**Battery vacuum lifter for glass panes, 600 kg**

**Who needs it and why**
- Glazing contractors and hire firms set heavy panes with a site crane. One operator must pick a pane from a flat or upright stack, turn it and guide it into its frame.

**What it must do**
- Carry 600 kg, picked up as much as 50 mm off centre.
- Turn the pane through 360° without end, locking at quarter turns or finer.
- Tilt it through 90°, locking flat and upright.
- Release each lock with one hand, below 100 N.
- Hang an upright pane within 5° of plumb.
- Take panes down to 0.9 × 0.8 m; support large ones over at least 1.5 × 1.0 m.

**Safety**
- EN 13155: hold twice the rated load at the lowest working vacuum, flat and upright, also after any one vacuum fault.
- Loss of power must not release the pane.
- Warn by light and sound of weak grip, even with a dead main battery.
- No release by a single careless movement.

**Limits**
- Hangs from a 3 t swivel hook, section 44 × 32 mm.
- No more than 110 kg.
- Packs into 1.2 × 1.0 × 0.35 m, removable items taken off and stowed beside it.
- 12 V battery: 30 lifts a charge, recharged overnight from 230 V.
- Outdoor use, in rain.

**Business**
- 150 a year, sold from a catalogue.
- Middle price: cost matters, after safety.

**Design reasoning**

Depths are measured from the glass toward the operator.

**What 600 kg asks of each axis**

1. **Load cases.** The pane weighs 600 × 9.81 = 5.9 kN. Picked up 50 mm off centre, it turns the frame with 295 N·m. The tilt axis lies 178 mm from the glass, so the upright pane alone gives 5.9 × 0.178 = 1.05 kN·m. With the frame and the pane's thickness I design for 1,160 N·m.

**Holding the glass after a fault**

2. **Eight 300 mm cups in two circuits.** Each circuit has two outer cups on one diagonal and two inner cups on the other, so either one alone holds the pane about its centre. Four cups of 425 mm have the same area, but one circuit would then be two cups in a line, and the pane could rock about it.
   - The lip seals at 292 mm. At the 60 kPa alarm point a cup pulls 0.067 m² × 60 kPa = 4.0 kN, and one circuit 16 kN.
   - Flat, that is 2.7 times a centred load. With the pane 50 mm off centre it is only 2.0 times, since an inner cup then carries 2.0 kN of the rated load. Upright, twice the load needs a friction of 11.8/16.1 = 0.73; handbooks give about 0.5 for dry glass, and wet glass gives less. Each circuit needs at least 11.8/(0.5 × 60) = 0.39 m² of cups, not 0.27: four of 362 mm, sealing at 354 mm. The inner cups, now 350 mm between centres, must move apart for them, and a wet friction test must set the final area.
   - Each cup floats 10 mm and ±3° on a 10 mm shoulder screw, so that all eight find the glass.

3. **A tank and check valve for each circuit.** Each tank holds 9.4 × 4.4 × 17.6 cm = 0.7 litre. One pump serves both and runs between 65 and 73 kPa. If power fails, the check valves hold. Release takes two slide valves, each blocked by a leaf catch that a thumb must press first.

**Large panes, small panes and the van**

4. **Four removable arms.** The outer cups span 1,752 × 1,210 mm. With the arms off, the inner cups cover 782 × 650 mm. A fixed frame would lose on both the small pane and the van.
   - Arms are 40 × 40 × 3 tube in S355, entering 50 × 50 × 4 sockets by 150 mm and held by 12 mm ball-lock pins.
   - With one circuit lost and a stiff pane 50 mm off centre, an outer cup carries up to 1.66 kN. Beside a hose slot close to the socket, the arm has 3,540 mm³ left, and twice the load would give 2 × 1.66 × 415/3.54 = 390 MPa, above the yield of 355 MPa. The slot therefore lies 80 mm farther out: 2 × 1.66 × 335/3.54 = 314 MPa. The arm's highest stress is then at the socket's mouth, where the whole tube carries 2 × 1.66 × 478/4.76 = 333 MPa.
   - At the socket's drain hole, without help from the back plate, twice the load gives 2 × 1.66 × 768/8.6 = 296 MPa.

**Turning by hand without twisting hoses**

5. **One 50 mm spindle in two bronze bushes.** Pump, battery, tanks and hoses all sit on the turning side, so no hose or wire crosses the axis. Cups on the turning side fed from a fixed pump would need a two-way rotary union.
   - The bush centres are 41 mm apart. The upright pane hangs 109 mm behind the front one, and so loads the rear one with 5.9 × 109/41 = 16 kN: 16,000/(50 × 28) = 11 MPa.
   - The spindle's 64 mm head is sunk in the hub disc, so a flat pane cannot pull it through even if its weld fails.

6. **A 16 mm index pin and eight slots, 45° apart.** At 72 mm radius it carries 295/0.072 = 4.1 kN, or 20 MPa in shear. Turning the lever either way makes a cross pin climb both flanks of a V, lifting the pin 10 mm without cocking it.

**Tilting 1,160 N·m safely**

7. **Hand tilt with a latch and a damper.** A yoke pivoted in the glass plane would remove the moment, but must reach round the edges of every pane. A 40:1 worm at 40 % efficiency needs 1,160/16 = 73 N·m at the crank, or 365 N on a 200 mm handle.

8. **The pawl carries the load.** Its push passes 57 mm from the tilt pin: 1,160/0.057 = 20 kN. Its flanks are arcs about its own pivot, so the load cannot lift it. The load passes beside its 21 × 12 mm neck and gives about 450 MPa there. S355 would yield, so pawl and notched cheek are 450 HB wear steel.

9. **The damper controls the swing.** Its line passes 56.5 mm from the pin: 1,160/0.0565 = 20.5 kN, or 200 bar on a 36 mm bore. Tilting uses 111 of its 120 mm stroke.
   - It sits on the left, since the pawl needs the right. The damper alone puts 20.5 × 95/52 = 37 kN on the left bush, and half the weight adds 3 kN: 48 MPa. The arm's foot is therefore milled from one block with its bosses.
   - The damper also bends the 55 × 55 × 8 suspension tube sideways by 20.5 × 69 mm = 1.4 kN·m. With the pawl stud's hole counted as empty, all stresses together reach about 215 MPa.

**Why the pane does not hang plumb**

10. **The eye is cranked toward the glass until the turning arms pass 10 mm behind it.** The hook still seats 158 mm from the glass and 680 mm above the tilt pin, so the pane leans by about atan(158/680) = 13°. Meeting 5° at this depth needs 158/tan 5° = 1.8 m of height, so the mast needs a top section that comes off for packing; it costs weight and crane height.

**Power and warning**

11. **12 V, 7 Ah lead battery, built-in 1 A charger.** Half a minute of pumping at 5 A for each of 30 lifts takes 1.25 Ah. Vacuum switches on the cup side of the valves light a green lamp for each circuit. The buzzer and yellow lamp have their own 9 V cell. Once a circuit has held, a latching relay on the board keeps them live, even with the main switch off. It lets go only when both cup circuits are vented and both tanks still hold a second later, as after a release by the slide valves. A slow leak empties cups and tank together, and so takes the tank below its switch's 65 kPa before the cups reach 60; in a fast one the tank must follow within that second. After a true alarm the tanks are low, so it sounds on past the release until the pump has refilled them. With a dead main battery this can empty the cell overnight, at 0.06 A from about 0.5 Ah; the cell must then be changed before the next lift.

**Making 150 a year**

- Frame, hub and arms: laser-cut plate and sawn tube, welded. Castings would need tooling that 150 a year hardly repays. Tenons and spring pins place what the latches depend on; the rest is tacked in a jig.
- Bearing seats in hub sleeve, cheeks and arm foot: bored after welding, which pulls them out of line.
- Pins and spindle: turned. The tilt, damper and index pins are 42CrMo4.
- Tanks: sawn aluminium tube with welded ends. Manifolds: drilled bar.
- Cup rubbers: EPDM moulded onto aluminium plates. At 1,200 a year, this mould earns its cost.
- Covers: 1.5 mm stainless, laser-cut and folded, in two halves.
- Bought: damper, pump, battery, charger, gauges, switches, valves, filters, self-closing couplings, hoses, lined bushes, arm pins and seals.

**Assembly and service**

1. Weld and coat the frame, hub, suspension arm and arms; press in the bushes.
2. Screw the tanks to the arm sockets, and fit manifolds, board, pump, charger and battery to the back plate.
3. Fit valves and couplings, then run hoses and wires. Blue and black hoses keep the circuits apart.
4. Build the rotation latch into the hub, insert the spindle, then fit thrust washer, tab washer and nut.
5. Fit the pawl and its lever, pin on the suspension arm, then add the damper.
6. Pin in the arms, hang the cups, close the covers and test.

Both covers come off with the suspension arm in place. Filter bowls unscrew from behind. Spindle, tilt pin, pawl and latch have grease nipples.

**Check against the brief**

- 600 kg, 50 mm off centre: grip met on dry glass, where eight cups hold an upright pane with 0.5 × 32 = 16 kN against 5.9 kN; wet glass waits for the friction test. Welds, cup lugs and lifting eye must still be calculated; proof load to be tested.
- 360° without end, locks every 45°: met.
- 90° tilt, locked at both ends: met in range. A full pane is too heavy to tilt by hand: its edge is set down and the crane does the work.
- Locks below 100 N: missed under load. Empty, about 10 N for rotation and 50 N for tilt are estimates, to be tested. A pane 50 mm off centre must first be held by hand against its 295 N·m to free the index pin. With a full upright pane the pawl comes out only after the pane's edge is set down. Nobody can then drop the pane into a swing, but the target stands. A 40:1 worm must carry the rotation, worked by a ratchet lever, since a full crank would strike the frame. Friction in the spindle's bushes adds about 0.1 × 26 kN × 25 mm = 65 N·m: (295 + 65)/16 = 22.5 N·m, or 75 N on a 300 mm lever. A hand pump on the damper, still to be sized, must relieve the pawl.
- Within 5° of plumb: missed, about 13°.
- Small panes: met in size, 782 × 650 mm. With 362 mm cups, 8 mm apart, it becomes 844 × 732 mm. On the smallest pane that leaves 28 and 34 mm beside the cups, too little for 50 mm off centre, so the new cups must be oblong; the size set by the wet test must still fit. With the arms off, a circuit is only two cups in a line, so after a fault the pane may rock. The cup lugs must stand over 50 mm, not 32, to each side of that line, and arms-off use needs a lower rated load, set with the new cups. Wide support: met, 1,752 × 1,210 mm.
- Twice the load after a fault: missed, and still to be tested. Flat, the grip has nothing to spare with the pane 50 mm off centre, though the arms stay below yield; upright, it falls short even on dry glass.
- Deliberate release: met, by two valves with a catch each. Power loss: the check valves keep the grip, but for how long isn't shown; leakage must be measured against EN 13155's holding time.
- Warning: provided for in the circuit, also with the main switch off, since the relay keeps the alarm live until the pane is released; to be tested with slow and fast leaks. The yellow lamp is rated 12 V: one must be specified that lights on the 9 V cell down to 6 V, as the buzzer sounds.
- Hook: met; the eye's opening is 50 × 62 mm.
- 110 kg: missed with the changes. The pieces add up to about 94 kg. A top section of the mast's own tube adds 1.13 m × 11.4 kg/m = 13 kg, and eight cup plates of 312 mm, not 250, add 7 kg: 114 kg, before worm and hand pump. A thinner tube there and pocketed cup plates must win the excess back, to be weighed.
- Packing: met as drawn, 1,088 × about 835 × 258 mm, arms off. With the changes the mast's top section comes off too, and the packed size must be measured again.
- 30 lifts a charge: to be tested. Overnight charge: not shown for an empty battery. 7 Ah at 1 A is 7 hours before losses, and at 13.8 V the current falls off before the battery is full. The time must be measured; if it is too long, the charger needs a stage of higher voltage.
- Rain: gaskets, hub seal and drains are provided. At a quarter turn a side corner hangs lowest, so both side corners drain too: through the back plate on each side of the side socket, and into the socket itself; to be tested, also with rain falling into the upper side socket, whose corner drain opens into the housing.
- Middle price: not costed; bought parts, welding and the cup mould must be priced before release.

**A pane could still slip or swing**

The model below still lacks the relay board's components, a yellow lamp that lights from 6 V, the larger, oblong cups with their wider lugs, the mast's top section, the rotation worm, the damper's hand pump and the savings in mass that pay for them. All of them hold up its release.

design.py (build123d, millimetres) builds the pieces and their assembly, and ends with product, the parts list, where each made piece names the folder of its shop programs. Its other words: bodies: what moves as one, the first standing still; joins: how the copies of a body hold; joints: a tree, each at 0 in the pose drawn; stops: copies that meet at the end of a range; loops: pins that close a linkage; followers: pushed along until they touch; springs: their two ends; cables: drawn only; order: each copy with the way it comes from, and how far; show: about six seconds of the product at work; stands: false if it is held, hung or bolted down; mounted: what a wall, door or bench holds; limbs: a latch, tab or flap that bends as part of its piece; carries: the load of its use; yearly: how many are made in a year; spec: the ratings, loads, sizes and flows of such a product; drives: what moves each axis; tools: tool points with their payload; tolerances: datums, sizes and fits that matter, by piece. Part 1 of 4:

FILE: design.py
"""Eight-cup, dual-circuit vacuum glass lifter for 600 kg: turns through 360 and tilts through 90 degrees, on a 12 V battery."""

import math

from build123d import *


# Places on the lifter are (x, v, d): x to the right, v up from the hub, d out from the glass.
LOW = (Align.CENTER, Align.CENTER, Align.MIN)
HIGH = (Align.CENTER, Align.CENTER, Align.MAX)
EDGE = 0.5  # lead-in on turned ends
CENTRE = 3  # centre hole of slender turned pieces
GAP = 0.4  # play of a welded piece in its hole
G18, G18_PITCH, G18_CORE = 9.73, 0.907, 8.8  # ISO 228 G1/8
G14, G14_PITCH, G14_CORE = 13.16, 1.337, 11.8  # ISO 228 G1/4
M5_CLEAR, M6_CLEAR, M8_CLEAR = 5.5, 6.6, 9
VENT = 3  # lets air and condensation out of closed tubes

# The four diagonals: t runs out along each, s across it, counter-clockwise.
ARM_ANGLE, ARM_RISE = 30, 36
INNER_T, OUTER_T = 278, 838
COS, SIN, TAN = (f(math.radians(ARM_ANGLE)) for f in (math.cos, math.sin, math.tan))

# Housing
CORNER_X, TOP_V = 287, 286
BACK_D, BACK_T = 54, 4
FLOOR_D = BACK_D + BACK_T
WALL, WALL_BEND, WALL_H = 3, 3, 89
RIM_D = FLOOR_D + WALL_H
GASKET_T, GASKET_FITTED, GASKET_W, GASKET_LOBE = 1.5, 1, 8, 20
COVER_D = RIM_D + GASKET_FITTED
TOP_X = CORNER_X - TOP_V * TAN
WALL_T = CORNER_X * COS - ARM_RISE * SIN
WALL_SHORT = CORNER_X * SIN + ARM_RISE * COS  # from a diagonal to the side corner, along the wall
COVER_T, COVER_INSET, COVER_HOLE = 1.5, 1, 204
SEAM, LIP_H, LIP_BEND, LIP_X = 0.5, 12, 1.5, (108, 272)  # the lips stiffen the seam and squeeze its seal
SEAM_SEAL_H = 8
TAB_W, TAB_L, TAB_T, TAB_HOLE = 20, 21, 5, 12
TAB_TOP_X, TAB_SIDE_S = 100, 142
DRAIN, DRAIN_AT, SIDE_DRAIN_AT = 6.5, (112, 275), (258, 32)

# Frame
SOCKET, SOCKET_WALL, SOCKET_R, SOCKET_END = 50, 4, 7, 360  # EN 10219 tube with its inside seam scarfed, 2 mm wider inside than the arm
SOCKET_D = FLOOR_D + SOCKET / 2
DECK_D = FLOOR_D + SOCKET
SPINE_W, SPINE_L, SPINE_WALL = 100, 200, 4
SOCKET_START = SPINE_W / 2 / COS
ARM_PIN, ARM_PIN_HOLE, ARM_HOLE, ARM_PIN_T = 12, 12.2, 13, 270
ARM_PIN_SINK = 14  # the pin's balls open into this countersink, also on a wide and coated socket
SOCKET_DEPTH, STUB_END = 150, 380
STUB_START, STUB_PIN = STUB_END - SOCKET_DEPTH - 8, STUB_END - SOCKET_END + ARM_PIN_T  # an arm pins into a side socket too
STUB_DRAIN, SOCKET_CAP_T = 8, 3  # the side sockets are shut at their inner end and drain through the back plate
CORNER_DRAIN = 54  # the housing's side corner, in front of the side socket, drains into it
SOCKET_DRAIN = (70, -13)  # (t, s): the arm sockets too drain through the back plate, from the lowest corner of one that points up
HANDLE, HANDLE_WALL, HANDLE_BEND = 25, 2, 75
HANDLE_X, HANDLE_LOW, HANDLE_TOP, HANDLE_D = 352, 375, 248, 145
HANDLE_CAP_T = 3
STRUT_T, STRUT_S, STRUT_H, STRUT_D = 6, 70, 28, 113
STRUT_LEG = 14  # runs down the wall to the back plate
SIDE_STRUT_L, LOW_STRUT_L = (HANDLE_X - CORNER_X) * COS, HANDLE_LOW - TOP_V

# Extension arms
ARM, ARM_WALL, ARM_R, ARM_START, ARM_END = 40, 3, 5, SOCKET_END - SOCKET_DEPTH, 882
PAD_T = (SOCKET - ARM) / 2
PAD_L, PAD_NOSE, PAD_CUT, PAD_SHIFT = 100, 26, 20, 4
STOP_L, STOP_NOSE = 42, 34
HOSE_SLOT_T, HOSE_SLOT_L, HOSE_SLOT_W = 512, 32, 15  # for a grommet; nearer the socket, the arm would yield beside it
PLUG_HOLE = (-6, -6)
ARM_NOSE, NOSE_LEAD, GLIDE_W, GLIDE_L, GLIDE_PLAY = 8, 3, 30, 4, 0.4  # leads the arm into its socket; its glides clear a narrow and coated bore

# Suction cups
CUP, CUP_LIP = 300, 3
HUB_HEIGHT = ARM_RISE + OUTER_T * SIN + CUP / 2
CUP_PLATE, CUP_PLATE_T, CUP_PLATE_D, CUP_RIM = 250, 12, 12, 6
CUP_BACK_D = CUP_PLATE_D + CUP_PLATE_T
CUP_RECESS, CUP_RECESS_H = 130, 2
CUP_SKIN, CUP_TREAD_D, CUP_RIB_W, CUP_RIBS, CUP_GROOVE = 3, 5, 10, (22, 46, 70, 94), 6
CUP_PORT, SCREEN = (68, 64), 20
CUP_BOLTS = (52, 152)
BRACKET, BRACKET_T = (76, 180), 4
LUG_T, LUG_S, LUG_BASE, LUG_TAB, LUG_R, WINDOW_L = 5, 29.5, 40, 26, 13, 20
CUP_PIN, CUP_PIN_L, CUP_PIN_D, CUP_PIN_PLAY, FLOAT = 10, 70, 47, 0.3, 10
CUP_BUSH, CUP_BUSH_L = 16, 58
SEAT, SEAT_T = (76, 40), 3
CUP_SPRING = dict(outer=20, wire=2, coils=6, free=42, fitted=FLOOR_D - CUP_BACK_D + CUP_RECESS_H)
CUP_SPRING_T, CUP_SPRING_HOLE = 23, 20.6

# Rotation bearing
SPINDLE, SPINDLE_PLAY, SPINDLE_PRESS, SPINDLE_END_D, SPINDLE_THREAD, SPINDLE_PITCH = 50, 0.08, 0.06, 30, 40, 1.5
SPINDLE_HEAD, SPINDLE_HEAD_H = 64, 8  # sunk in the disc, it carries the frame even without its weld
HEAD_BEVEL, SLEEVE_BEVEL = 6, 3  # for the welds, which are dressed flush
KEYWAY, KEYWAY_FLOOR, WASHER_KEY = 7, 16.5, (6.4, 17)  # for the tab washer DIN 5406 MB8 and the thrust washer's key
TAB_WASHER_T, LOCKNUT = 1.25, (58, 9)  # DIN 981 KM8
SLEEVE, SLEEVE_BORE, SLEEVE_L = 76, 58, 69
HUB_BUSH_L, HUB_FLANGE_T = 28, 4
HUB_PRESS, PIVOT_PRESS = (0.08, 0.06), (0.05, 0.04)  # a bush's interference, and how much its bore closes as it is pressed in
WEAR, WEAR_T, PEG_V = 100, 4, -42
THRUST_T, END_PLAY = 5, 0.6
SHOULDER_D = BACK_D - HUB_FLANGE_T - END_PLAY
GREASE_WAY, GREASE_L, GREASE_HOLE, NIPPLE_TAP = 7, 62, 3, 9  # for a nipple M8x1
GREASE_D = BACK_D + SLEEVE_L / 2  # between the bushes
INDEX_PLATE, INDEX_T, INDEX_HOLES = 190, 10, 8
CLOCK_PIN, CLOCK_PIN_L = 6, 60
CLOCK_PINS = [(0, sv * 52) for sv in (1, -1)]  # set index plate, spine and back plate square to each other
GUARD, GUARD_T, GUARD_H = 184, 2, 11  # keeps hoses and wires out of the latch's path

# Hub
DISC, DISC_T = 200, 20
DISC_D = BACK_D + SLEEVE_L + HUB_FLANGE_T + WEAR_T
DISC_FACE = DISC_D + DISC_T
TILT_RISE = 27
TILT_D = DISC_FACE + TILT_RISE
TILT_PIN, TILT_PIN_PLAY, TILT_PIN_OUT = 30, 0.05, 10
PIN_GREASE_L = 58
OVER_TILT = 1.5  # the stops lie this far beyond the notches, so that the pawl always drops in
CHEEK_X, CHEEK_T, CHEEK_LOW, CHEEK_TOP, CHEEK_R = 43, 12, -57, 73, 28
QUADRANT_R = 62
TENON_L, CHEEK_TENONS, LUG_TENONS = DISC_T - 4, ((-50, -25), (30, 55)), ((-15, 20),)  # end 4 mm short of the disc's back, and are welded from behind too
ROUGH_BORE = 0.8  # is left in a cut hole for the boring bar
KEEPER, KEEPER_T, KEEPER_BITE, KEEPER_SCREWS = (46, 22), 4, 4, 28
KEEPER_V = TILT_PIN / 2 - KEEPER_BITE + KEEPER[1] / 2

# Rotation latch
# Turned either way, the cap's cross pin climbs both flanks of a V in the bronze guide and draws the index pin; let go, it slides back.
INDEX_R, INDEX_PIN, INDEX_PLAY = 72, 16, 0.08
INDEX_SLOT = (18.5, 16.6)  # its length takes up the welds' scatter
INDEX_TIP_D, INDEX_BODY_L, INDEX_STEM, INDEX_STEM_L = 109.5, 27, 10, 49
CAM, CAM_TURN = 36, 45
CAM_D, CAM_ROOF_D, CAM_SEAT_D, CAM_TOP_D = 163.5, 179, 187, 192  # lifted, the cap still passes under the suspension arm's foot
GUIDE, GUIDE_PRESS, GUIDE_D, GUIDE_CHAMBER, GUIDE_SEAT_D = 28, 0.06, 120, 14.5, 161.5
GUIDE_HEAD, VEE_D, VEE_H, CROSS_PIN = 30, 165, 13, 5
GUIDE_FLAT, GUIDE_NIPPLE_D, GUIDE_VENT, GUIDE_VENT_R = 16.5, 157, 2.5, 7.5  # the vents lead grease up to the V
CROSS_PIN_D = VEE_D + CROSS_PIN / 2 * math.sqrt(2)
CAM_LIFT = GUIDE_HEAD / 2 * math.sin(math.radians(CAM_TURN)) + CROSS_PIN / 2 * (math.hypot(1, math.cos(math.radians(CAM_TURN))) - math.sqrt(2))
INDEX_SPRING = dict(outer=14, wire=1.3, coils=6, free=36, fitted=GUIDE_SEAT_D - INDEX_TIP_D - INDEX_BODY_L)
LEVER, LEVER_L, LEVER_SINK, LEVER_ANGLE = 10, 83, 3, 240
LEVER_D, LEVER_RISE = 184, 8  # the lever leans away from the panel
KNOB, KNOB_FLAT, KNOB_THREAD, KNOB_TAP = 25, 10, 8, 11.5  # DIN 319 E
LEVER_RELIEF, LEVER_THREAD_L = (6.4, 2), 8.5

# Suspension arm; (u, v) lie in the side view, from the tilt pin, u away from the glass.
MAST, MAST_WALL, MAST_R, MAST_START, MAST_END = 55, 8, 8, 36, 590
MAST_BACK = 5
MAST_U = MAST_BACK + MAST / 2
MAST_CAP_T = 8
MAST_BEVEL = 6  # for the weld to the foot, which goes through the whole wall
FOOT_R, FOOT_HEEL = 26, (8, 22)
FOOT_BOSS, FOOT_W, FOOT_FILLET = 50, 80, 3  # the bosses carry the bushes out to the cheeks
PIVOT_BORE, PIVOT_BUSH_L, PIVOT_FLANGE, PIVOT_FLANGE_T = 35, 28, 44, 2.5
EYE_T, EYE_SEAT = 10, 680
EYE_HOLE, EYE_RIM, EYE_TAB, EYE_LEG = (50, 62), 20, (36, 24), 50
EYE_U = -20  # as near to the glass as the arms allow, which turn past it
DAMPER_X, DAMPER_TOP, DAMPER_LOW = -69, 500, -50
DAMPER_U, FORK_U = 42, 58  # the upper and the lower pin
DAMPER_L = math.hypot(FORK_U - DAMPER_U, DAMPER_TOP - DAMPER_LOW)
DAMPER_LEAN = math.degrees(math.asin((FORK_U - DAMPER_U) / DAMPER_L))
DAMPER_STROKE, DAMPER_SPARE = 120, 5  # the spare is left at the open end
SHELF, SHELF_T, SHELF_V = (58, 49), 15, 517
GUSSET, GUSSET_T = (52, 60), 8
DAMPER_LUG_T, DAMPER_LUG_R, ROD_LUG_T, ROD_LUG_R = 25, 15, 15, 17
ROD_LUG_TOP, LUG_WINDOW = 56, 34  # the window lets the boring bar run out, and a drift reach the tilt pin
FORK_BUSH = (16, 18, 15)  # ISO 3547
DAMPER_PIN, DAMPER_PIN_PLAY, DAMPER_PIN_HEAD = 16, 0.1, (22, 5)
CLIP_GROOVE, CLIP_T = 12, 1.3  # DIN 6799
EXTENSION, EXTENSION_V, EXTENSION_NOSE, EXTENSION_THROAT = 46, 328, 13, 18
BARREL, BARREL_STUD, BARREL_SEAMS, ROD = 44, (20, 25), (176, 268), 18
FORK_W, FORK_THROAT, FORK_CROWN = 36, 20, 28
BARREL_V = 90  # leaves the rod its stroke
PORT_V, BYPASS_X = (126, 301), 52

# Tilt latch
# The lever's cam pushes the pawl's tail back: the ball moves four times as far as the tooth.
PAWL_V, PAWL_LEAN, PAWL_REACH, PAWL_LIFT = 110, 15.5, 88, 8.5
TOOTH_W, TOOTH_H, TOOTH_R, NOTCH_PLAY, PAWL_BACK, PAWL_HUB_R = 14, 10, 3, 0.4, 24, 20
PAWL_TAIL, PAWL_SPRING_V, SPRING_POCKET = 72, 40, (8.5, 11.5)
STUD, STUD_PLAY, STUD_HOLE, STUD_COLLAR = 22, 0.08, 30, 38
PAWL_BORE, PAWL_FLANGE, PAWL_FLANGE_T = 27, 34, 2
STUD_RING, STUD_TIP, STUD_GREASE = (21, 1.3), 5, (14, 19)  # groove for a ring DIN 471; depth of the cross hole and of the grease way
STUD_RING_X = CHEEK_X + CHEEK_T + 0.3
STUD_END = STUD_RING_X + STUD_RING[1] + STUD_TIP
PAWL_LEVER_X, PAWL_LEVER_V, PAWL_LEVER_U = 107, 148, 42
LEVER_STUD, LEVER_STUD_PLAY, LEVER_BUSH = 20, 0.05, (14, 16, 15)  # ISO 3547
TILT_CAM_R, TILT_CAM_T, FINGER, NOSE_R, NOSE_V, HEEL_W, HEEL_ANGLE = 10.5, 15, (10, 22), 4, 15, 8, 45
FINGER_LEAN = math.degrees(math.asin(NOSE_R / NOSE_V))
LEVER_PIVOT = Vector(PAWL_LEVER_U - MAST_U, PAWL_LEVER_V - PAWL_V)  # from the pawl's pivot
NOSE = LEVER_PIVOT + Vector(0, NOSE_V)
NOSE_LIFTED = NOSE.rotate(Axis.Z, PAWL_LIFT) - LEVER_PIVOT
LEVER_SWING = math.degrees(math.atan2(-NOSE_LIFTED.X, NOSE_LIFTED.Y) - math.asin(NOSE_R / NOSE_LIFTED.length)) + FINGER_LEAN
PAWL_HUB, PAWL_HUB_L, PAWL_BOSS_L, PAWL_CAP, PAWL_CAP_T = 26, 57, 16, 32, 6
PAWL_HUB_X = CHEEK_X + TILT_CAM_T
LEVER_STUD_END = PAWL_HUB_X + PAWL_HUB_L + 0.5
SPRING_LUG, SPRING_LUG_T, SPRING_LUG_TOP = (60, 42), 10, 70
TAIL_FACE = SPRING_LUG_TOP * math.sin(math.radians(PAWL_LIFT)) - MAST / 2 * math.cos(math.radians(PAWL_LIFT))
TAIL_FRONT = NOSE.X - TILT_CAM_R - 1.5
GRUB_L = 10
PAWL_SPRING = dict(outer=8, wire=1.2, coils=9, free=26, fitted=TAIL_FACE + SPRING_POCKET[1] + MAST / 2)

STUD_TAP, EXTENSION_TAP, CAP_SINK, PIN_TIP = (14, 18), (32, 40), 18, 4  # thread and hole depths

# Panel: place and hole
GAUGE_AT, GAUGE_HOLE = (169, -30), 48.5
SAFE_LAMP_AT, LAMP_HOLE = (125, -30), 10.2
PANEL_V = -132
BUZZER_X, BUZZER_HOLE, BUTTON_X, METER_X, METER_HOLE, WARNING_X = -84, 30.5, -33, 28, 48.5, 90
SWITCH_AT, SWITCH_HOLE = (90, -185), (22, 30)

# Vacuum system
COUPLING_S, COUPLING_D = 39, 122
BULKHEAD, BULKHEAD_HOLE, BULKHEAD_NUT, PUSH_IN = 16, 16.5, (19, 5), 14  # M16x1, with a push-in end for hose 8
VALVE_S, VALVE_L, VALVE_OFF, VALVE_TRAVEL, VALVE_BLOCK, VALVE_TUBE = 101, 72, 14, 10, 20, 14
SLEEVE_STOP = VALVE_BLOCK / 2 - VALVE_L / 2 + VALVE_TRAVEL  # the sleeve's free end, at suction
CATCH_T, CATCH_W, CATCH_ARM, CATCH_ROOT, CATCH_TOOTH, CATCH_LIFT = 0.8, 22, (14, 24), 35, 7, 6
CATCH_TIP = SLEEVE_STOP - 0.4 - CATCH_TOOTH
CATCH_RISE = math.degrees(math.asin(CATCH_LIFT / (CATCH_ROOT - CATCH_TIP)))
TANK, TANK_WALL, TANK_R, TANK_X, TANK_L = (100, 50), 3, 3, 154, 176
TANK_PORTS, TANK_PORT = ((34, 16), (34, 46), (36, 73)), 6  # to the pump, to the cups and for the pump switch
BOSS, BOSS_H = 18, 9
TANK_STRAP_X, TANK_STRAP_W, TANK_STRAP_T = 125, 24, 3
TANK_SCREW_T = TANK_STRAP_X / COS
TANK_SCREW_V = ARM_RISE + TANK_STRAP_X * TAN
MANIFOLD, MANIFOLD_AT, MANIFOLD_BORE_H = (35, 96, 25), (96, 180), 12
MANIFOLD_PORTS, MANIFOLD_SCREWS = [*[15 + 16 * k for k in range(4)], 84], ((12.5, 23), (-12.5, 55))  # four cups, then switch and gauge
FILTER_L, BOWL_HOLE = 26, 26  # the bowls reach through the back plate, and hang down when the pane lies flat
PUMP_AT, PUMP_FEET = (0, -236), ((-42, 32), (-42, -32), (42, 32), (42, -32))
EXHAUST_AT = (92, -236)

# Electrics
BATTERY, BATTERY_V = (151, 94, 65), 212
STRAP_W, STRAP_T, STRAP_BEND, STRAP_EAR, FOAM_T, FOAM_FITTED = 50, 2, 2, 17, 6, 4
SIDE_PAD, BATTERY_PLAY = (30, 10, 4), 2.6  # foam takes up the battery's size
STRAP_IN, STRAP_H = BATTERY[1] / 2 + BATTERY_PLAY, BATTERY[2] + FOAM_FITTED
WING_W, WING_H, WING_IN = 36, 18, BATTERY[0] / 2 + BATTERY_PLAY
STRAP_SCREW = STRAP_IN + STRAP_T + STRAP_EAR - 7
CHARGER, CHARGER_V, CHARGER_SCREW = (104, 36, 32), 123, 59
BOARD, BOARD_T, BOARD_V, BOARD_HOLES, SPACER_H = (100, 66), 1.6, -143, (90, 56), 8
POWER_PITCH, POWER_PLUG_H, SIGNAL_PITCH, SIGNAL_PLUG_H = 5.08, 22, 2.5, 10  # MSTB and XH plugs
POWER_PLUGS = {"J1": (29, -24, 0), "J2": (-29, -24, 180)}  # x, y and turn on the board: supply, pump
SWITCH_PLUGS = {"J3": (-31, 25, 0), "J4": (31, 25, 0), "J11": (-44, -9, 270), "J12": (44, -9, 270)}  # vacuum switches, pump switches
PANEL_PLUGS = {"J5": (-18, 25, 0), "J6": (18, 25, 0), "J7": (-44, 15, 270), "J8": (44, 15, 270),  # safe lamps, buzzer, warning lamp
               "J9": (-6, 25, 0), "J10": (6, 25, 0), "J13": (-44, 4, 270), "J14": (44, 4, 270)}  # button, meter, alarm cell, main switch
CELL, CELL_AT, CELL_SCREW, HOLDER_WALL = (48.5, 26.5, 17.5), (-114, -174), 34, 2  # IEC 6LR61
INLET_S, INLET_D, INLET_HOLE, BREAKER_HOLE = 86, 84, (28, 20), 10.2
EARTH_AT = (135, 172)

TANK_SCREWS = [(sx * TANK_STRAP_X, sv * TANK_SCREW_V) for sx in (1, -1) for sv in (1, -1)]
MANIFOLD_HOLES = [(sx * MANIFOLD_AT[0] + x, MANIFOLD_AT[1] + v) for sx in (-1, 1) for x, v in MANIFOLD_SCREWS]
PUMP_HOLES = [(PUMP_AT[0] + x, PUMP_AT[1] + v) for x, v in PUMP_FEET]
STRAP_HOLES = [(0, BATTERY_V + sv * STRAP_SCREW) for sv in (1, -1)]
CHARGER_HOLES = [(sx * CHARGER_SCREW, CHARGER_V) for sx in (1, -1)]
SPACER_HOLES = [(sx * BOARD_HOLES[0] / 2, BOARD_V + sv * BOARD_HOLES[1] / 2) for sx in (1, -1) for sv in (1, -1)]
CELL_HOLES = [(CELL_AT[0] + sx * CELL_SCREW, CELL_AT[1]) for sx in (1, -1)]
FLOOR_M5 = [*MANIFOLD_HOLES, *PUMP_HOLES, *STRAP_HOLES, *CHARGER_HOLES, *CELL_HOLES, EARTH_AT]
SIDE_SCREW = ((WALL_T - WALL - TAB_HOLE) * COS + TAB_SIDE_S * SIN, ARM_RISE + (WALL_T - WALL - TAB_HOLE) * SIN - TAB_SIDE_S * COS)
COVER_SCREWS = [(sx * x, v) for x, v in ((TAB_TOP_X, TOP_V - WALL - TAB_HOLE), SIDE_SCREW) for sx in (1, -1)]


def half_section(*points):
    """A face through points (radius, z), to be revolved about Z."""
    return Face(Wire.make_polygon([(r, 0, z) for r, z in points]))


def stepped(*steps, z=0):
    """Points (radius, z) of a shaft or bore, from steps (diameter, length)."""
    points = []
    for d, length in steps:
        points += [(d / 2, z), (d / 2, z + length)]
        z += length
    return points


def led_in(points, start=EDGE, end=EDGE):
    """The same points with a chamfer at each end; negative sizes for a bore."""
    (r0, z0), (r1, z1) = points[0], points[-1]
    return [*([(r0 - start, z0), (r0, z0 + abs(start))] if start else points[:1]), *points[1:-1],
            *([(r1, z1 - abs(end)), (r1 - end, z1)] if end else points[-1:])]


def round_section(outside, bore=None):
    """The half section between an outside and a bore, or the axis."""
    return half_section(*outside, *(bore or [(0, outside[0][1]), (0, outside[-1][1])])[::-1])


def box_section(w, h, wall, r):
    with BuildSketch() as s:
        RectangleRounded(w, h, r)
        RectangleRounded(w - 2 * wall, h - 2 * wall, r - wall, mode=Mode.SUBTRACT) if r > wall else Rectangle(w - 2 * wall, h - 2 * wall, mode=Mode.SUBTRACT)
    return s.sketch


def hexagon(across_flats):
    return Face(Wire.make_polygon([Vector(across_flats / math.sqrt(3), 0).rotate(Axis.Z, 60 * k) for k in range(6)]))


def blind_tap(d, core, thread, depth):
    """A tapped hole going down from z = 0, with the drill's point."""
    return half_section((0, 0), (d / 2, 0), (d / 2, -thread), (core / 2, -thread), (core / 2, -depth), (0, -depth - 0.3 * core))


def diagonal(k):
    """The frame (t, s, d) of a diagonal: 0 upper right, 1 upper left, 2 lower left, 3 lower right."""
    return Pos(0, ARM_RISE if k < 2 else -ARM_RISE) * Rot(0, 0, (ARM_ANGLE, 180 - ARM_ANGLE, 180 + ARM_ANGLE, -ARM_ANGLE)[k])


def on_wall(k, s, d):
    """A place on the outside of a slanted wall: z out of the wall, x away from the side corner, from the diagonal."""
    away = 1 if k % 2 == 0 else -1
    return diagonal(k) * Plane((WALL_T, away * s, d), x_dir=(0, away, 0), z_dir=(1, 0, 0)).location


# ---------------------------------------------------------------- Frame


def make_back_plate():
    with BuildPart() as p:
        with BuildSketch():
            Polygon((CORNER_X, 0), (TOP_X, TOP_V), (-TOP_X, TOP_V), (-CORNER_X, 0), (-TOP_X, -TOP_V), (TOP_X, -TOP_V), align=None)
            fillet(vertices(), WALL + WALL_BEND)
        extrude(amount=BACK_T)
        Hole((SLEEVE + GAP) / 2)
        with Locations(*FLOOR_M5):
            Hole(5 / 2)
        with Locations(*SPACER_HOLES):
            Hole(3 / 2)
        with Locations(EXHAUST_AT):
            Hole(G18 / 2)
        with GridLocations(2 * SIDE_DRAIN_AT[0], 2 * SIDE_DRAIN_AT[1], 2, 2):
            Hole(DRAIN / 2)
        with GridLocations(2 * DRAIN_AT[0], 2 * DRAIN_AT[1], 2, 2):
            Hole(DRAIN / 2)
        with GridLocations(2 * (STUB_START + STUB_DRAIN), 0, 2, 1):
            Hole((DRAIN + 2) / 2)
        drain = (diagonal(0) * Pos(*SOCKET_DRAIN)).position
        with GridLocations(2 * drain.X, 2 * drain.Y, 2, 2):
            Hole((DRAIN + 2) / 2)
        with Locations((0, MANIFOLD_AT[1] - FILTER_L / 2)), GridLocations(2 * MANIFOLD_AT[0], 0, 2, 1):
            Hole(BOWL_HOLE / 2)
        with Locations(*CLOCK_PINS):
            Hole(CLOCK_PIN / 2)
    return p.part


STUB_NOTCH = (SOCKET + GAP) / 2 / COS
WALL_LONG = TOP_V / COS - WALL * TAN  # a slanted wall, from its end to the outer corner
WALL_SOCKET = WALL_SHORT - WALL * TAN  # from its end to the diagonal
COUPLING_HOLES = [(s, COUPLING_D, BULKHEAD_HOLE) for s in (COUPLING_S, -COUPLING_S)]
VALVE_HOLES = [(VALVE_S + way * VALVE_L / 2, COUPLING_D, BULKHEAD_HOLE) for way in (1, -1)]


def wall(right_holes, left_holes, inlet=False):
    """Half of the housing's rim. Holes are (s, d, diameter)."""
    end = Vector(CORNER_X - WALL / COS, 0)
    out = end + Vector(COS, SIN) * WALL
    inner = Vector(TOP_X - WALL * TAN, TOP_V - WALL)
    with BuildPart() as p:
        with BuildSketch():
            Polygon((0, TOP_V), (0, inner.Y), inner, end, out, (TOP_X, TOP_V), align=None)
            fillet(vertices().sort_by_distance((TOP_X, TOP_V, 0))[0], WALL + WALL_BEND)
            fillet(vertices().sort_by_distance(inner)[0], WALL_BEND)
            mirror(about=Plane.YZ)
        extrude(amount=WALL_H)
        for k, holes in enumerate((right_holes, left_holes)):
            with Locations(on_wall(k, 0, 0)):
                Box(SOCKET + GAP, 2 * SOCKET, 3 * WALL, mode=Mode.SUBTRACT)
            with Locations(on_wall(k, -WALL_SOCKET, 0)):
                Box(2 * STUB_NOTCH, 2 * SOCKET, 3 * WALL, mode=Mode.SUBTRACT)
            for s, d, hole in holes:
                with Locations(on_wall(k, s, d - FLOOR_D)):
                    Cylinder(hole / 2, 3 * WALL, mode=Mode.SUBTRACT)
        if inlet:
            with Locations(on_wall(0, INLET_S, INLET_D - FLOOR_D)):
                Box(*INLET_HOLE, 3 * WALL, mode=Mode.SUBTRACT)
    return p.part


def make_upper_wall():
    return wall(COUPLING_HOLES, [*COUPLING_HOLES, (INLET_S, INLET_D, BREAKER_HOLE)], inlet=True)


def make_lower_wall():
    return wall(COUPLING_HOLES + VALVE_HOLES, COUPLING_HOLES + VALVE_HOLES)


def make_spine():
    with BuildPart() as p:
        extrude(Plane.XZ * box_section(SPINE_W, SOCKET, SPINE_WALL, SOCKET_R), amount=SPINE_L / 2, both=True)
        Hole((SLEEVE + GAP) / 2)
        with Locations(*CLOCK_PINS):
            Hole(CLOCK_PIN / 2)
    return p.part


def make_arm_socket():
    with BuildPart() as p:
        extrude(Plane.YZ * box_section(SOCKET, SOCKET, SOCKET_WALL, SOCKET_R), amount=SOCKET_END)
        split(bisect_by=Plane((SOCKET_START, 0, 0), z_dir=(COS, -SIN, 0)))
        with Locations(*[Plane((ARM_PIN_T, sy * SOCKET / 2, 0), z_dir=(0, sy, 0)) for sy in (1, -1)]):
            CounterSinkHole(ARM_PIN_HOLE / 2, ARM_PIN_SINK / 2, SOCKET / 2, 90)
        with Locations((TANK_SCREW_T, 0)):
            Hole(4 / 2)
        with Locations(SOCKET_DRAIN):
            Hole(DRAIN / 2)  # through both faces, as the socket is fitted either way up; the index plate shuts the front one
    return p.part


def make_side_socket():
    with BuildPart() as p:
        extrude(Plane.YZ * box_section(SOCKET, SOCKET, SOCKET_WALL, SOCKET_R), amount=STUB_END - STUB_START)
        with Locations(*[Plane((STUB_PIN - STUB_START, sy * SOCKET / 2, 0), z_dir=(0, sy, 0)) for sy in (1, -1)]):
            CounterSinkHole(ARM_PIN_HOLE / 2, ARM_PIN_SINK / 2, SOCKET / 2, 90)
        with Locations((CORNER_DRAIN, 0)):
            Cylinder(DRAIN / 2, SOCKET, align=LOW, mode=Mode.SUBTRACT)
        with Locations((STUB_DRAIN, 0)):
            Cylinder(DRAIN / 2, SOCKET, align=HIGH, mode=Mode.SUBTRACT)
    return p.part


def make_socket_cap():
    with BuildPart() as p:
        with BuildSketch():
            RectangleRounded(SOCKET - SOCKET_WALL, SOCKET - SOCKET_WALL, SOCKET_R - SOCKET_WALL / 2)
        extrude(amount=SOCKET_CAP_T)
    return p.part


HUB_SLEEVE = led_in(stepped((SLEEVE, SLEEVE_L)), SLEEVE_BEVEL, 1), led_in(stepped((SLEEVE_BORE, SLEEVE_L)), -1, -1)


def make_hub_sleeve():
    with BuildPart() as p:
        revolve(round_section(*HUB_SLEEVE), Axis.Z)
    return p.part


def make_index_plate():
    with BuildPart() as p:
        with BuildSketch():
            Circle(INDEX_PLATE / 2)
            with PolarLocations(INDEX_R, INDEX_HOLES):
                SlotOverall(*INDEX_SLOT, mode=Mode.SUBTRACT)
        extrude(amount=INDEX_T)
        Hole((SLEEVE + GAP) / 2)
        with Locations(*CLOCK_PINS):
            Hole(CLOCK_PIN / 2)
    return p.part


def make_guard_ring():
    with BuildPart() as p:
        Cylinder(GUARD / 2, GUARD_H, align=LOW)
        Hole(GUARD / 2 - GUARD_T)
    return p.part


def make_cover_tab():
    with BuildPart() as p:
        with BuildSketch():
            with Locations((TAB_L / 2, 0)):
                Rectangle(TAB_L, TAB_W)
            fillet(vertices().group_by(Axis.X)[-1], 6)
        extrude(amount=TAB_T)
        with Locations((TAB_HOLE, 0)):
            Hole(5 / 2)
    return p.part


HANDLE_CORNERS = [(HANDLE_X - HANDLE_TOP * TAN, HANDLE_TOP), (HANDLE_X, 0), (HANDLE_X - HANDLE_LOW * TAN, -HANDLE_LOW)]
HANDLE_VENT = (30, -HANDLE_LOW, -HANDLE / 2)


def make_handle():
    with BuildPart() as p:
        with BuildLine() as path:
            FilletPolyline(*HANDLE_CORNERS, *[(-x, v) for x, v in HANDLE_CORNERS[::-1]], radius=HANDLE_BEND)
        with BuildSketch(Plane(HANDLE_CORNERS[0], x_dir=(0, 0, 1), z_dir=(SIN, -COS, 0))):
            Circle(HANDLE / 2)
            Circle(HANDLE / 2 - HANDLE_WALL, mode=Mode.SUBTRACT)
        sweep(path=path.line)
        with Locations(HANDLE_VENT):
            Cylinder(VENT / 2, HANDLE / 2, align=LOW, mode=Mode.SUBTRACT)
    return p.part


def make_handle_cap():
    with BuildPart() as p:
        Cylinder(HANDLE / 2 - 1, HANDLE_CAP_T, align=LOW)
    return p.part


def strut(length):
    """A plate from the wall to the handle, which lies in its saddle."""
    with BuildPart() as p:
        with BuildSketch():
            Polygon((0, BACK_D - STRUT_D), (STRUT_LEG, BACK_D - STRUT_D), (STRUT_LEG, 0), (length - 20, 0), (length + 6, 12), (length + 6, STRUT_H),
                    (0, STRUT_H), align=None)
            fillet(vertices().sort_by_distance((STRUT_LEG, 0, 0))[0], STRUT_LEG)
            with Locations((length, HANDLE_D - STRUT_D)):
                Circle(HANDLE / 2 + 0.05, mode=Mode.SUBTRACT)
        extrude(amount=STRUT_T)
    return p.part


def make_side_strut():
    return strut(SIDE_STRUT_L)


def make_low_strut():
    return strut(LOW_STRUT_L)


# ---------------------------------------------------------------- Extension arms and cups


def make_extension_arm():
    with BuildPart() as p:
        extrude(Plane.YZ.offset(ARM_START) * box_section(ARM, ARM, ARM_WALL, ARM_R), amount=ARM_END - ARM_START)
        with Locations((ARM_PIN_T, 0)):
            Cylinder(ARM_HOLE / 2, ARM, rotation=(90, 0, 0), mode=Mode.SUBTRACT)
        with BuildSketch(Plane.XY.offset(ARM / 2)):
            with Locations((HOSE_SLOT_T, 0)):
                SlotOverall(HOSE_SLOT_L, HOSE_SLOT_W)
        extrude(amount=-ARM_WALL, mode=Mode.SUBTRACT)
    return p.part


def make_tip_pad():
    with BuildPart() as p:
        with BuildSketch():
            Polygon((0, -SOCKET / 2), (PAD_L / 2 - PAD_CUT, -SOCKET / 2), (PAD_L / 2, -PAD_NOSE / 2), (PAD_L / 2, PAD_NOSE / 2),
                    (PAD_L / 2 - PAD_CUT, SOCKET / 2), (0, SOCKET / 2), align=None)
            mirror(about=Plane.YZ)
            fillet(vertices(), 5)
        extrude(amount=PAD_T)
    return p.part


def make_arm_stop():
    with BuildPart() as p:
        with BuildSketch():
            Polygon((0, -SOCKET / 2), (STOP_L, -STOP_NOSE / 2), (STOP_L, STOP_NOSE / 2), (0, SOCKET / 2), align=None)
            fillet(vertices(), 2)
        extrude(amount=PAD_T)
    return p.part


def make_spring_seat():
    with BuildPart() as p:
        with BuildSketch():
            RectangleRounded(*SEAT, 10)
        extrude(amount=SEAT_T)
        with GridLocations(2 * CUP_SPRING_T, 0, 2, 1):
            Hole(CUP_SPRING_HOLE / 2)
    return p.part


def make_cup_bush():
    with BuildPart() as p:
        Box(CUP_BUSH, CUP_BUSH, CUP_BUSH_L, align=LOW)
        with Locations((0, 0, CUP_BUSH_L)):
            CounterSinkHole((CUP_PIN + CUP_PIN_PLAY) / 2, CUP_PIN / 2 + 1, counter_sink_angle=90)
    return p.part


def make_cup_plate():
    with BuildPart() as p:
        Cylinder(CUP_PLATE / 2, CUP_PLATE_T, align=LOW)
        with Locations((0, 0, CUP_PLATE_T)):
            Hole(CUP_RECESS / 2, CUP_RECESS_H)
        with GridLocations(*CUP_BOLTS, 2, 2):
            Hole(8 / 2)
        with Locations(CUP_PORT):
            Hole(G14 / 2)
    return p.part


def make_cup_rubber():
    """Sealing lip, support ring and friction rings, vulcanised to the plate's face and rim.
    The glass comes down on all five rings at once; four grooves carry the vacuum out to the lip."""
    edge, rim, face = CUP / 2, CUP_PLATE / 2, CUP_PLATE_D - CUP_SKIN
    with BuildPart() as p:
        with BuildSketch(Plane.XZ):
            with BuildLine():
                Polyline((rim + CUP_RIM, 16), (rim + CUP_RIM, CUP_BACK_D - 3), (rim + CUP_RIM - 3, CUP_BACK_D), (rim, CUP_BACK_D), (rim, CUP_PLATE_D),
                         (0, CUP_PLATE_D), (0, face),
                         (rim - 14, face), (rim - 12, CUP_TREAD_D), (rim - 4, CUP_TREAD_D), (rim - 3.5, face), (rim + 4, face), (edge - 4, 0), (edge, 0),
                         (edge, CUP_LIP))
                RadiusArc((edge, CUP_LIP), (rim + CUP_RIM, 16), -45)
            make_face()
        revolve(axis=Axis.Z)
        with Locations((0, 0, face)), PolarLocations(rim - 8, 4, 45):
            Box(16, CUP_GROOVE, face, align=HIGH, mode=Mode.SUBTRACT)
        with BuildSketch(Plane.XY.offset(face)):
            for r in CUP_RIBS[::-1]:
                Circle(r + CUP_RIB_W / 2)
                Circle(r - CUP_RIB_W / 2, mode=Mode.SUBTRACT)
            for angle in (45, 135):
                Rectangle(CUP_PLATE, CUP_GROOVE, rotation=angle, mode=Mode.SUBTRACT)
        extrude(amount=CUP_TREAD_D - face)
        with Locations(CUP_PORT):
            Hole(SCREEN / 2)
    return p.part


def make_cup_bracket():
    with BuildPart() as p:
        with BuildSketch():
            RectangleRounded(*BRACKET, 4)
            with GridLocations(0, 2 * LUG_S + WINDOW_L, 1, 2):
                Rectangle(LUG_TAB + GAP, WINDOW_L, mode=Mode.SUBTRACT)
        extrude(amount=BRACKET_T)
        with GridLocations(*CUP_BOLTS, 2, 2):
            Hole(M8_CLEAR / 2)
        with GridLocations(2 * CUP_SPRING_T, 0, 2, 1):
            Hole(CUP_SPRING_HOLE / 2)
    return p.part


def make_cup_lug():
    pin = CUP_PIN_D - CUP_BACK_D - BRACKET_T
    with BuildPart() as p:
        with BuildSketch():
            Polygon((-LUG_BASE / 2, 0), (LUG_BASE / 2, 0), (LUG_BASE / 2, 4), (LUG_R, pin + LUG_R), (-LUG_R, pin + LUG_R), (-LUG_BASE / 2, 4), align=None)
            fillet(vertices().group_by(Axis.Y)[-1], 10)
            Rectangle(LUG_TAB, BRACKET_T - 1, align=(Align.CENTER, Align.MAX))
            with Locations((0, pin - FLOAT / 2)):
                SlotOverall(FLOAT + CUP_PIN, CUP_PIN + CUP_PIN_PLAY, rotation=90, mode=Mode.SUBTRACT)
        extrude(amount=LUG_T)
    return p.part


def spring(outer, wire, fitted, **rest):
    with BuildPart() as p:
        Cylinder(outer / 2, fitted, align=LOW)
        Hole(outer / 2 - wire)
    return p.part


def make_cup_spring():
    return spring(**CUP_SPRING)


# ---------------------------------------------------------------- Hub and rotation latch


def bush_profile(bore, seat, length, flange, flange_t, press, closing):
    """Outside and bore of a flanged bush that is pressed into its seat."""
    return led_in(stepped((flange, flange_t), (seat + press, length))), led_in(stepped((bore + closing, flange_t + length)), -EDGE, -EDGE)


HUB_BUSH = bush_profile(SPINDLE, SLEEVE_BORE, HUB_BUSH_L, SLEEVE, HUB_FLANGE_T, *HUB_PRESS)


def make_hub_bush():
    with BuildPart() as p:
        revolve(round_section(*HUB_BUSH), Axis.Z)
    return p.part


def make_wear_plate():
    with BuildPart() as p:
        Cylinder(WEAR / 2, WEAR_T, align=LOW)
        Hole((SPINDLE + 0.6) / 2)
        with Locations((0, PEG_V)):
            Hole(M5_CLEAR / 2)
    return p.part


def make_thrust_washer():
    """Its key lies in the spindle's keyway, so the turning frame cannot drag it and the nut round."""
    with BuildPart() as p:
        with BuildSketch():
            Circle(SLEEVE / 2)
            Circle((SPINDLE_THREAD + 0.6) / 2, mode=Mode.SUBTRACT)
            with Locations((0, WASHER_KEY[1])):
                Rectangle(WASHER_KEY[0], WASHER_KEY[0], align=(Align.CENTER, Align.MIN))
        extrude(amount=THRUST_T)
    return p.part


RELIEF = (SPINDLE_THREAD - 2.4, 4)
SPINDLE_PROFILE = [*led_in(stepped((SPINDLE_THREAD, SHOULDER_D - SPINDLE_END_D - RELIEF[1]), RELIEF, z=SPINDLE_END_D), 1.5, 0),
                   *led_in(stepped((SPINDLE - SPINDLE_PLAY, DISC_D - SHOULDER_D), z=SHOULDER_D), 1, 0),
                   *led_in(stepped((SPINDLE + SPINDLE_PRESS, DISC_T - SPINDLE_HEAD_H - 1), (SPINDLE_HEAD, SPINDLE_HEAD_H), z=DISC_D + 1), 0, HEAD_BEVEL)]
KEYWAY_L = SHOULDER_D - SPINDLE_END_D


def make_spindle():
    with BuildPart() as p:
        revolve(round_section(SPINDLE_PROFILE), Axis.Z)
        revolve(Plane((0, 0, SPINDLE_END_D), z_dir=(0, 0, -1)) * blind_tap(8, GREASE_WAY, NIPPLE_TAP, GREASE_L), Axis.Z, mode=Mode.SUBTRACT)
        with Locations((0, 0, GREASE_D)):
            Cylinder(GREASE_HOLE / 2, SPINDLE, rotation=(-90, 0, 0), align=LOW, mode=Mode.SUBTRACT)
        with BuildSketch(Plane.XZ.offset(-KEYWAY_FLOOR)):
            with Locations((0, SPINDLE_END_D)):
                SlotCenterToCenter(2 * KEYWAY_L, KEYWAY, rotation=90)
        extrude(amount=-SPINDLE, mode=Mode.SUBTRACT)
    return p.part


SLOT_LEAST = 14  # the cheeks lie against their slots' outer edges, and the weld fills the rest
DISC_SLOTS = [*[(sx * (CHEEK_X + CHEEK_T - SLOT_LEAST / 2), SLOT_LEAST, *ends) for sx in (1, -1) for ends in CHEEK_TENONS],
              *[(DAMPER_X, ROD_LUG_T, *ends) for ends in LUG_TENONS]]


def make_hub_disc():
    with BuildPart() as p:
        with BuildSketch():
            Circle(DISC / 2)
            for x, width, start, stop in DISC_SLOTS:
                with Locations((x, (start + stop) / 2)):
                    Rectangle(width + GAP, stop - start + GAP, mode=Mode.SUBTRACT)
        extrude(amount=DISC_T)
        with Locations((0, 0, DISC_T)):
            CounterBoreHole(SPINDLE / 2, (SPINDLE_HEAD + GAP) / 2, SPINDLE_HEAD_H)
        with Locations((0, -INDEX_R)):
            Hole(GUIDE / 2)
        with Locations((0, PEG_V)):
            Hole(5 / 2)
        chamfer(edges().filter_by(GeomType.CIRCLE).filter_by(lambda e: e.radius == GUIDE / 2).sort_by(Axis.Z)[-1], EDGE)
        chamfer(edges().filter_by(GeomType.CIRCLE).filter_by(lambda e: e.radius == SPINDLE / 2).sort_by(Axis.Z)[-1], EDGE)
    return p.part


def tenons(places):
    """Under a plate that stands on the disc, in the side view."""
    with BuildSketch() as s:
        for start, stop in places:
            with Locations((-TILT_RISE, start)):
                Rectangle(TENON_L, stop - start, align=(Align.MAX, Align.MIN))
        chamfer(s.vertices().group_by(Axis.X)[0], 1)
    return s.sketch


def make_left_cheek():
    with BuildPart() as p:
        with BuildSketch():
            Polygon((-TILT_RISE, CHEEK_LOW), (-TILT_RISE + 10, CHEEK_LOW), (CHEEK_R, -18), (CHEEK_R, 18), (MAST_BACK + 6, CHEEK_TOP), (-TILT_RISE, CHEEK_TOP),
                    align=None)
            fillet(vertices().group_by(Axis.X)[-1], CHEEK_R)
            add(tenons(CHEEK_TENONS))
        extrude(amount=CHEEK_T)
        Hole(TILT_PIN / 2)
    return p.part


def tooth(play=0):
    """The pawl's tooth about the pawl's pivot. Its flanks are arcs about that pivot, so the load cannot lift it."""
    with BuildSketch() as s:
        Circle(PAWL_REACH + TOOTH_W / 2 + play)
        Circle(PAWL_REACH - TOOTH_W / 2 - play, mode=Mode.SUBTRACT)
        with Locations((-TOOTH_H, 0)):
            Rectangle(TOOTH_H + PAWL_BACK, 2 * PAWL_REACH, align=(Align.MIN, Align.MAX), mode=Mode.INTERSECT)
        fillet(s.vertices().group_by(Axis.X)[0], TOOTH_R)
    return s.sketch.rotate(Axis.Z, PAWL_LEAN)


def make_quadrant_cheek():
    with BuildPart() as p:
        with BuildSketch():
            Circle(QUADRANT_R)
            Polygon((-TILT_RISE, CHEEK_LOW), (0, -QUADRANT_R), (0, 0), Vector(QUADRANT_R - 1, 0).rotate(Axis.Z, 55),
                    (MAST_BACK + 6, CHEEK_TOP), (-TILT_RISE, CHEEK_TOP), align=None)
            split(bisect_by=Plane.YZ.offset(-TILT_RISE))
            add(tenons(CHEEK_TENONS))
        extrude(amount=CHEEK_T)
        for tilt in (0, 90):
            extrude(Rot(0, 0, -tilt) * Pos(MAST_U, PAWL_V) * tooth(NOTCH_PLAY), amount=CHEEK_T, dir=(0, 0, 1), mode=Mode.SUBTRACT)
        Hole(TILT_PIN / 2)
        with Locations((0, KEEPER_V)), GridLocations(KEEPER_SCREWS, 0, 2, 1):
            Hole(6 / 2)
    return p.part


def make_tilt_stop():
    with BuildPart() as p:
        Box(2 * CHEEK_X, TILT_RISE + MAST_BACK - CHEEK_TOP * math.sin(math.radians(OVER_TILT)), CHEEK_T, align=(Align.CENTER, Align.MIN, Align.MIN))
    return p.part


def make_rod_lug():
    neck, shoulder = (FORK_U - 20, DAMPER_LOW + ROD_LUG_R), (24, 22)
    with BuildPart() as p:
        with BuildSketch():
            Polygon((-TILT_RISE, DAMPER_LOW - 12), (FORK_U, DAMPER_LOW - ROD_LUG_R), (FORK_U, DAMPER_LOW + ROD_LUG_R), neck, shoulder,
                    (-TILT_RISE + 8, ROD_LUG_TOP), (-TILT_RISE, ROD_LUG_TOP), align=None)
            for corner, r in ((neck, 8), (shoulder, 20)):
                fillet(vertices().sort_by_distance((*corner, 0))[0], r)
            with Locations((FORK_U, DAMPER_LOW)):
                Circle(ROD_LUG_R)
            add(tenons(LUG_TENONS))
        extrude(amount=ROD_LUG_T)
        Hole(LUG_WINDOW / 2)
        with Locations((FORK_U, DAMPER_LOW)):
            Hole(FORK_BUSH[1] / 2)
    return p.part


TILT_PIN_PROFILE = led_in(stepped((TILT_PIN - TILT_PIN_PLAY, 2 * (CHEEK_X + CHEEK_T) + TILT_PIN_OUT + 2), z=-TILT_PIN_OUT), 1, 1)
PIN_GREASE_AT = PIN_GREASE_L - TILT_PIN_OUT - GREASE_HOLE  # between the bushes


def make_tilt_pin():
    with BuildPart() as p:
        revolve(round_section(TILT_PIN_PROFILE), Axis.Z)
        with Locations((0, 0, TILT_PIN_PROFILE[-1][1])):
            Cone(0, CENTRE / 2, CENTRE / 2, align=HIGH, mode=Mode.SUBTRACT)
        revolve(Plane((0, 0, -TILT_PIN_OUT), z_dir=(0, 0, -1)) * blind_tap(8, GREASE_WAY, NIPPLE_TAP, PIN_GREASE_L), Axis.Z, mode=Mode.SUBTRACT)
        with Locations((0, 0, PIN_GREASE_AT)):
            Cylinder(GREASE_HOLE / 2, TILT_PIN, rotation=(0, 90, 0), align=LOW, mode=Mode.SUBTRACT)
        with Locations((0, TILT_PIN / 2 - KEEPER_BITE - 0.2, -KEEPER_T / 2)):
            Box(TILT_PIN, TILT_PIN, KEEPER_T + GAP, align=(Align.CENTER, Align.MIN, Align.CENTER), mode=Mode.SUBTRACT)
    return p.part


def make_keeper_plate():
    with BuildPart() as p:
        with BuildSketch():
            RectangleRounded(*KEEPER, 3)
        extrude(amount=KEEPER_T)
        with GridLocations(KEEPER_SCREWS, 0, 2, 1):
            Hole(M6_CLEAR / 2)
    return p.part


INDEX_LIFT = round(CAM_LIFT + 0.1, 1)
GUIDE_STOP_D = INDEX_TIP_D + INDEX_BODY_L + INDEX_LIFT
GUIDE_TOP_D, COLLAR_D = VEE_D + VEE_H, CAM_D - 0.5
GUIDE_PROFILE = (led_in(stepped((GUIDE + GUIDE_PRESS, DISC_FACE - GUIDE_D), (CAM, COLLAR_D - DISC_FACE), (GUIDE_HEAD, GUIDE_TOP_D - COLLAR_D), z=GUIDE_D), 1, EDGE),
                 led_in(stepped((INDEX_PIN, GUIDE_STOP_D - GUIDE_D), (GUIDE_CHAMBER, GUIDE_SEAT_D - GUIDE_STOP_D),
                                (INDEX_STEM, GUIDE_TOP_D - GUIDE_SEAT_D), z=GUIDE_D), -EDGE, 0))


def make_latch_guide():
    """Pressed into the welded hub. The flat carries the grease nipple, and sets the guide's angle in the press."""
    with BuildPart() as p:
        revolve(round_section(*GUIDE_PROFILE), Axis.Z)
        with Locations((0, 0, GUIDE_SEAT_D - 1)), GridLocations(2 * GUIDE_VENT_R, 0, 2, 1):
            Cylinder(GUIDE_VENT / 2, CAM, align=LOW, mode=Mode.SUBTRACT)
            Cone(0, GUIDE_VENT / 2, 0.3 * GUIDE_VENT, align=HIGH, mode=Mode.SUBTRACT)
        with BuildSketch(Plane.YZ):
            Polygon((0, VEE_D), (CAM, VEE_D + CAM), (-CAM, VEE_D + CAM), align=None)
        extrude(amount=CAM, both=True, mode=Mode.SUBTRACT)
        split(bisect_by=Plane.XZ.offset(-GUIDE_FLAT))
        with Locations((0, 0, GUIDE_NIPPLE_D)):
            Cylinder(8 / 2, CAM, rotation=(-90, 0, 0), align=LOW, mode=Mode.SUBTRACT)
    return p.part


CAM_PROFILE = (led_in(stepped((CAM, CAM_TOP_D - CAM_D), z=CAM_D), EDGE, 2),
               led_in(stepped((GUIDE_HEAD + 0.6, CAM_ROOF_D - CAM_D), (INDEX_STEM + 0.2, CAM_SEAT_D - CAM_ROOF_D), z=CAM_D), -EDGE, 0))
LEVER_SEAT = Pos(CAM / 2 - LEVER_SINK, 0, LEVER_D) * Rot(0, 90 - LEVER_RISE, 0)

def make_latch_cam():
    """A cap whose skirt carries the cross pin and keeps the rain off the V."""
    with BuildPart() as p:
        revolve(round_section(CAM_PROFILE[0], [*CAM_PROFILE[1], (0, CAM_SEAT_D), (0, CAM_TOP_D)]), Axis.Z)
        with Locations((0, 0, CROSS_PIN_D)):
            Cylinder(CROSS_PIN / 2, 2 * CAM, rotation=(0, 90, 0), mode=Mode.SUBTRACT)
        with Locations(LEVER_SEAT):
            Cylinder((LEVER + 0.2) / 2, LEVER, align=LOW, mode=Mode.SUBTRACT)
    return p.part


INDEX_PIN_PROFILE = led_in(stepped((INDEX_PIN - INDEX_PLAY, INDEX_BODY_L), (INDEX_STEM - INDEX_PLAY, INDEX_STEM_L)), 1.5, 1.2)


def make_index_pin():
    with BuildPart() as p:
        revolve(round_section(INDEX_PIN_PROFILE), Axis.Z)
        fillet(edges().filter_by(GeomType.CIRCLE).filter_by_position(Axis.Z, INDEX_BODY_L, INDEX_BODY_L).sort_by(SortBy.RADIUS)[0], 0.5)
        with Locations((0, 0, INDEX_PIN_PROFILE[-1][1])):
            Cone(0, CENTRE / 2, CENTRE / 2, align=HIGH, mode=Mode.SUBTRACT)
        with Locations((0, 0, CROSS_PIN_D - INDEX_TIP_D)):
            Cylinder(CROSS_PIN / 2, INDEX_PIN, rotation=(0, 90, 0), mode=Mode.SUBTRACT)
    return p.part


def make_index_spring():
    return spring(**INDEX_SPRING)


LEVER_PROFILE = led_in(stepped((LEVER, LEVER_L), LEVER_RELIEF, (KNOB_THREAD, LEVER_THREAD_L)), EDGE, 0.8)


def make_latch_lever():
    with BuildPart() as p:
        revolve(round_section(LEVER_PROFILE), Axis.Z)
    return p.part


# ---------------------------------------------------------------- Suspension arm, tilt latch and damper mounts


MAST_VENT_V = MAST_START + MAST_BEVEL + 8


def make_mast_tube():
    with BuildPart() as p:
        top = Plane.XZ.offset(-MAST_END)
        with BuildSketch(top):
            Rectangle(MAST, MAST)
        extrude(amount=MAST_END - MAST_START)
        chamfer(edges().group_by(Axis.Y)[0], MAST_BEVEL)
        extrude(top * box_section(MAST, MAST, MAST_WALL, MAST_R), amount=MAST_END - MAST_START, mode=Mode.INTERSECT)
        with Locations((0, PAWL_V)):
            Hole(STUD_HOLE / 2)
        with Locations((PAWL_LEVER_U - MAST_U, PAWL_LEVER_V)):
            Hole((LEVER_STUD + 0.2) / 2)
        with Locations((-MAST / 2, MAST_VENT_V, 0)):
            Cylinder(VENT / 2, MAST / 2, rotation=(0, 90, 0), align=LOW, mode=Mode.SUBTRACT)
    return p.part


def make_mast_foot():
    """The heel lands on the disc just after the pane lies flat."""
    heel = [Vector(u, -TILT_RISE).rotate(Axis.Z, OVER_TILT) for u in FOOT_HEEL]
    with BuildPart() as p:
        with BuildSketch():
            Polygon((0, -FOOT_R), *heel, (TILT_RISE, 4 - TILT_RISE), (TILT_RISE, 6), (MAST_BACK + MAST, MAST_START - 3),
                    (MAST_BACK + MAST, MAST_START), (MAST_BACK, MAST_START), Vector(0, FOOT_R).rotate(Axis.Z, 40), align=None)
            fillet(vertices().sort_by_distance((TILT_RISE, 6, 0))[0], 12)
            Circle(FOOT_R)
        extrude(amount=FOOT_W / 2, both=True)
        with BuildSketch(Plane.XZ):
            with Locations((FOOT_BOSS / 2, MAST / 2)):
                Rectangle(MAST, MAST, align=(Align.MIN, Align.MIN))
            fillet(vertices().sort_by_distance((0, 0, 0))[0], FOOT_FILLET)
            mirror(about=Plane.XZ)
        revolve(axis=Axis.Z, mode=Mode.SUBTRACT)
        Hole(PIVOT_BORE / 2)
        chamfer(edges(Select.LAST).filter_by(GeomType.CIRCLE), EDGE)
    return p.part


PIVOT_BUSH = bush_profile(TILT_PIN, PIVOT_BORE, PIVOT_BUSH_L, PIVOT_FLANGE, PIVOT_FLANGE_T, *PIVOT_PRESS)


def make_pivot_bush():
    with BuildPart() as p:
        revolve(round_section(*PIVOT_BUSH), Axis.Z)
    return p.part


def make_mast_cap():
    with BuildPart() as p:
        with BuildSketch():
            RectangleRounded(MAST, MAST, MAST_R)
            Rectangle(EYE_T + GAP, EYE_TAB[0] + GAP, mode=Mode.SUBTRACT)
        extrude(amount=MAST_CAP_T)
    return p.part


def make_lifting_eye():
    """Cranked toward the glass; its leg runs down the suspension arm's back."""
    base, middle, half = MAST_END + MAST_CAP_T, EYE_SEAT - EYE_HOLE[1] / 2, EYE_HOLE[0] / 2 + EYE_RIM
    with BuildPart() as p:
        with BuildSketch():
            with Locations((EYE_U, middle)):
                SlotOverall(EYE_HOLE[1] + 2 * EYE_RIM, 2 * half, rotation=90)
            Polygon((MAST_BACK, base - EYE_LEG), (MAST_BACK, base), (MAST_BACK + MAST - 3, base), (MAST_BACK + MAST - 3, base + 8),
                    Vector(EYE_U, middle) + Vector(half, 0).rotate(Axis.Z, 30), Vector(EYE_U, middle) + Vector(half, 0).rotate(Axis.Z, 220),
                    (MAST_BACK - 8, base - EYE_LEG), align=None)
            with Locations((MAST_U, base)):
                Rectangle(*EYE_TAB, align=(Align.CENTER, Align.MAX))
            with Locations((EYE_U, middle)):
                SlotOverall(*EYE_HOLE[::-1], rotation=90, mode=Mode.SUBTRACT)
        extrude(amount=EYE_T)
    return p.part


def make_damper_shelf():
    with BuildPart() as p:
        with BuildSketch():
            Rectangle(*SHELF, align=(Align.MAX, Align.CENTER))
            fillet(vertices().group_by(Axis.X)[0], 4)
        extrude(amount=SHELF_T)
    return p.part


def make_gusset():
    with BuildPart() as p:
        with BuildSketch():
            Polygon((0, 0), (0, GUSSET[1]), (-4, GUSSET[1]), (-GUSSET[0], 4), (-GUSSET[0], 0), align=None)
        extrude(amount=GUSSET_T)
    return p.part
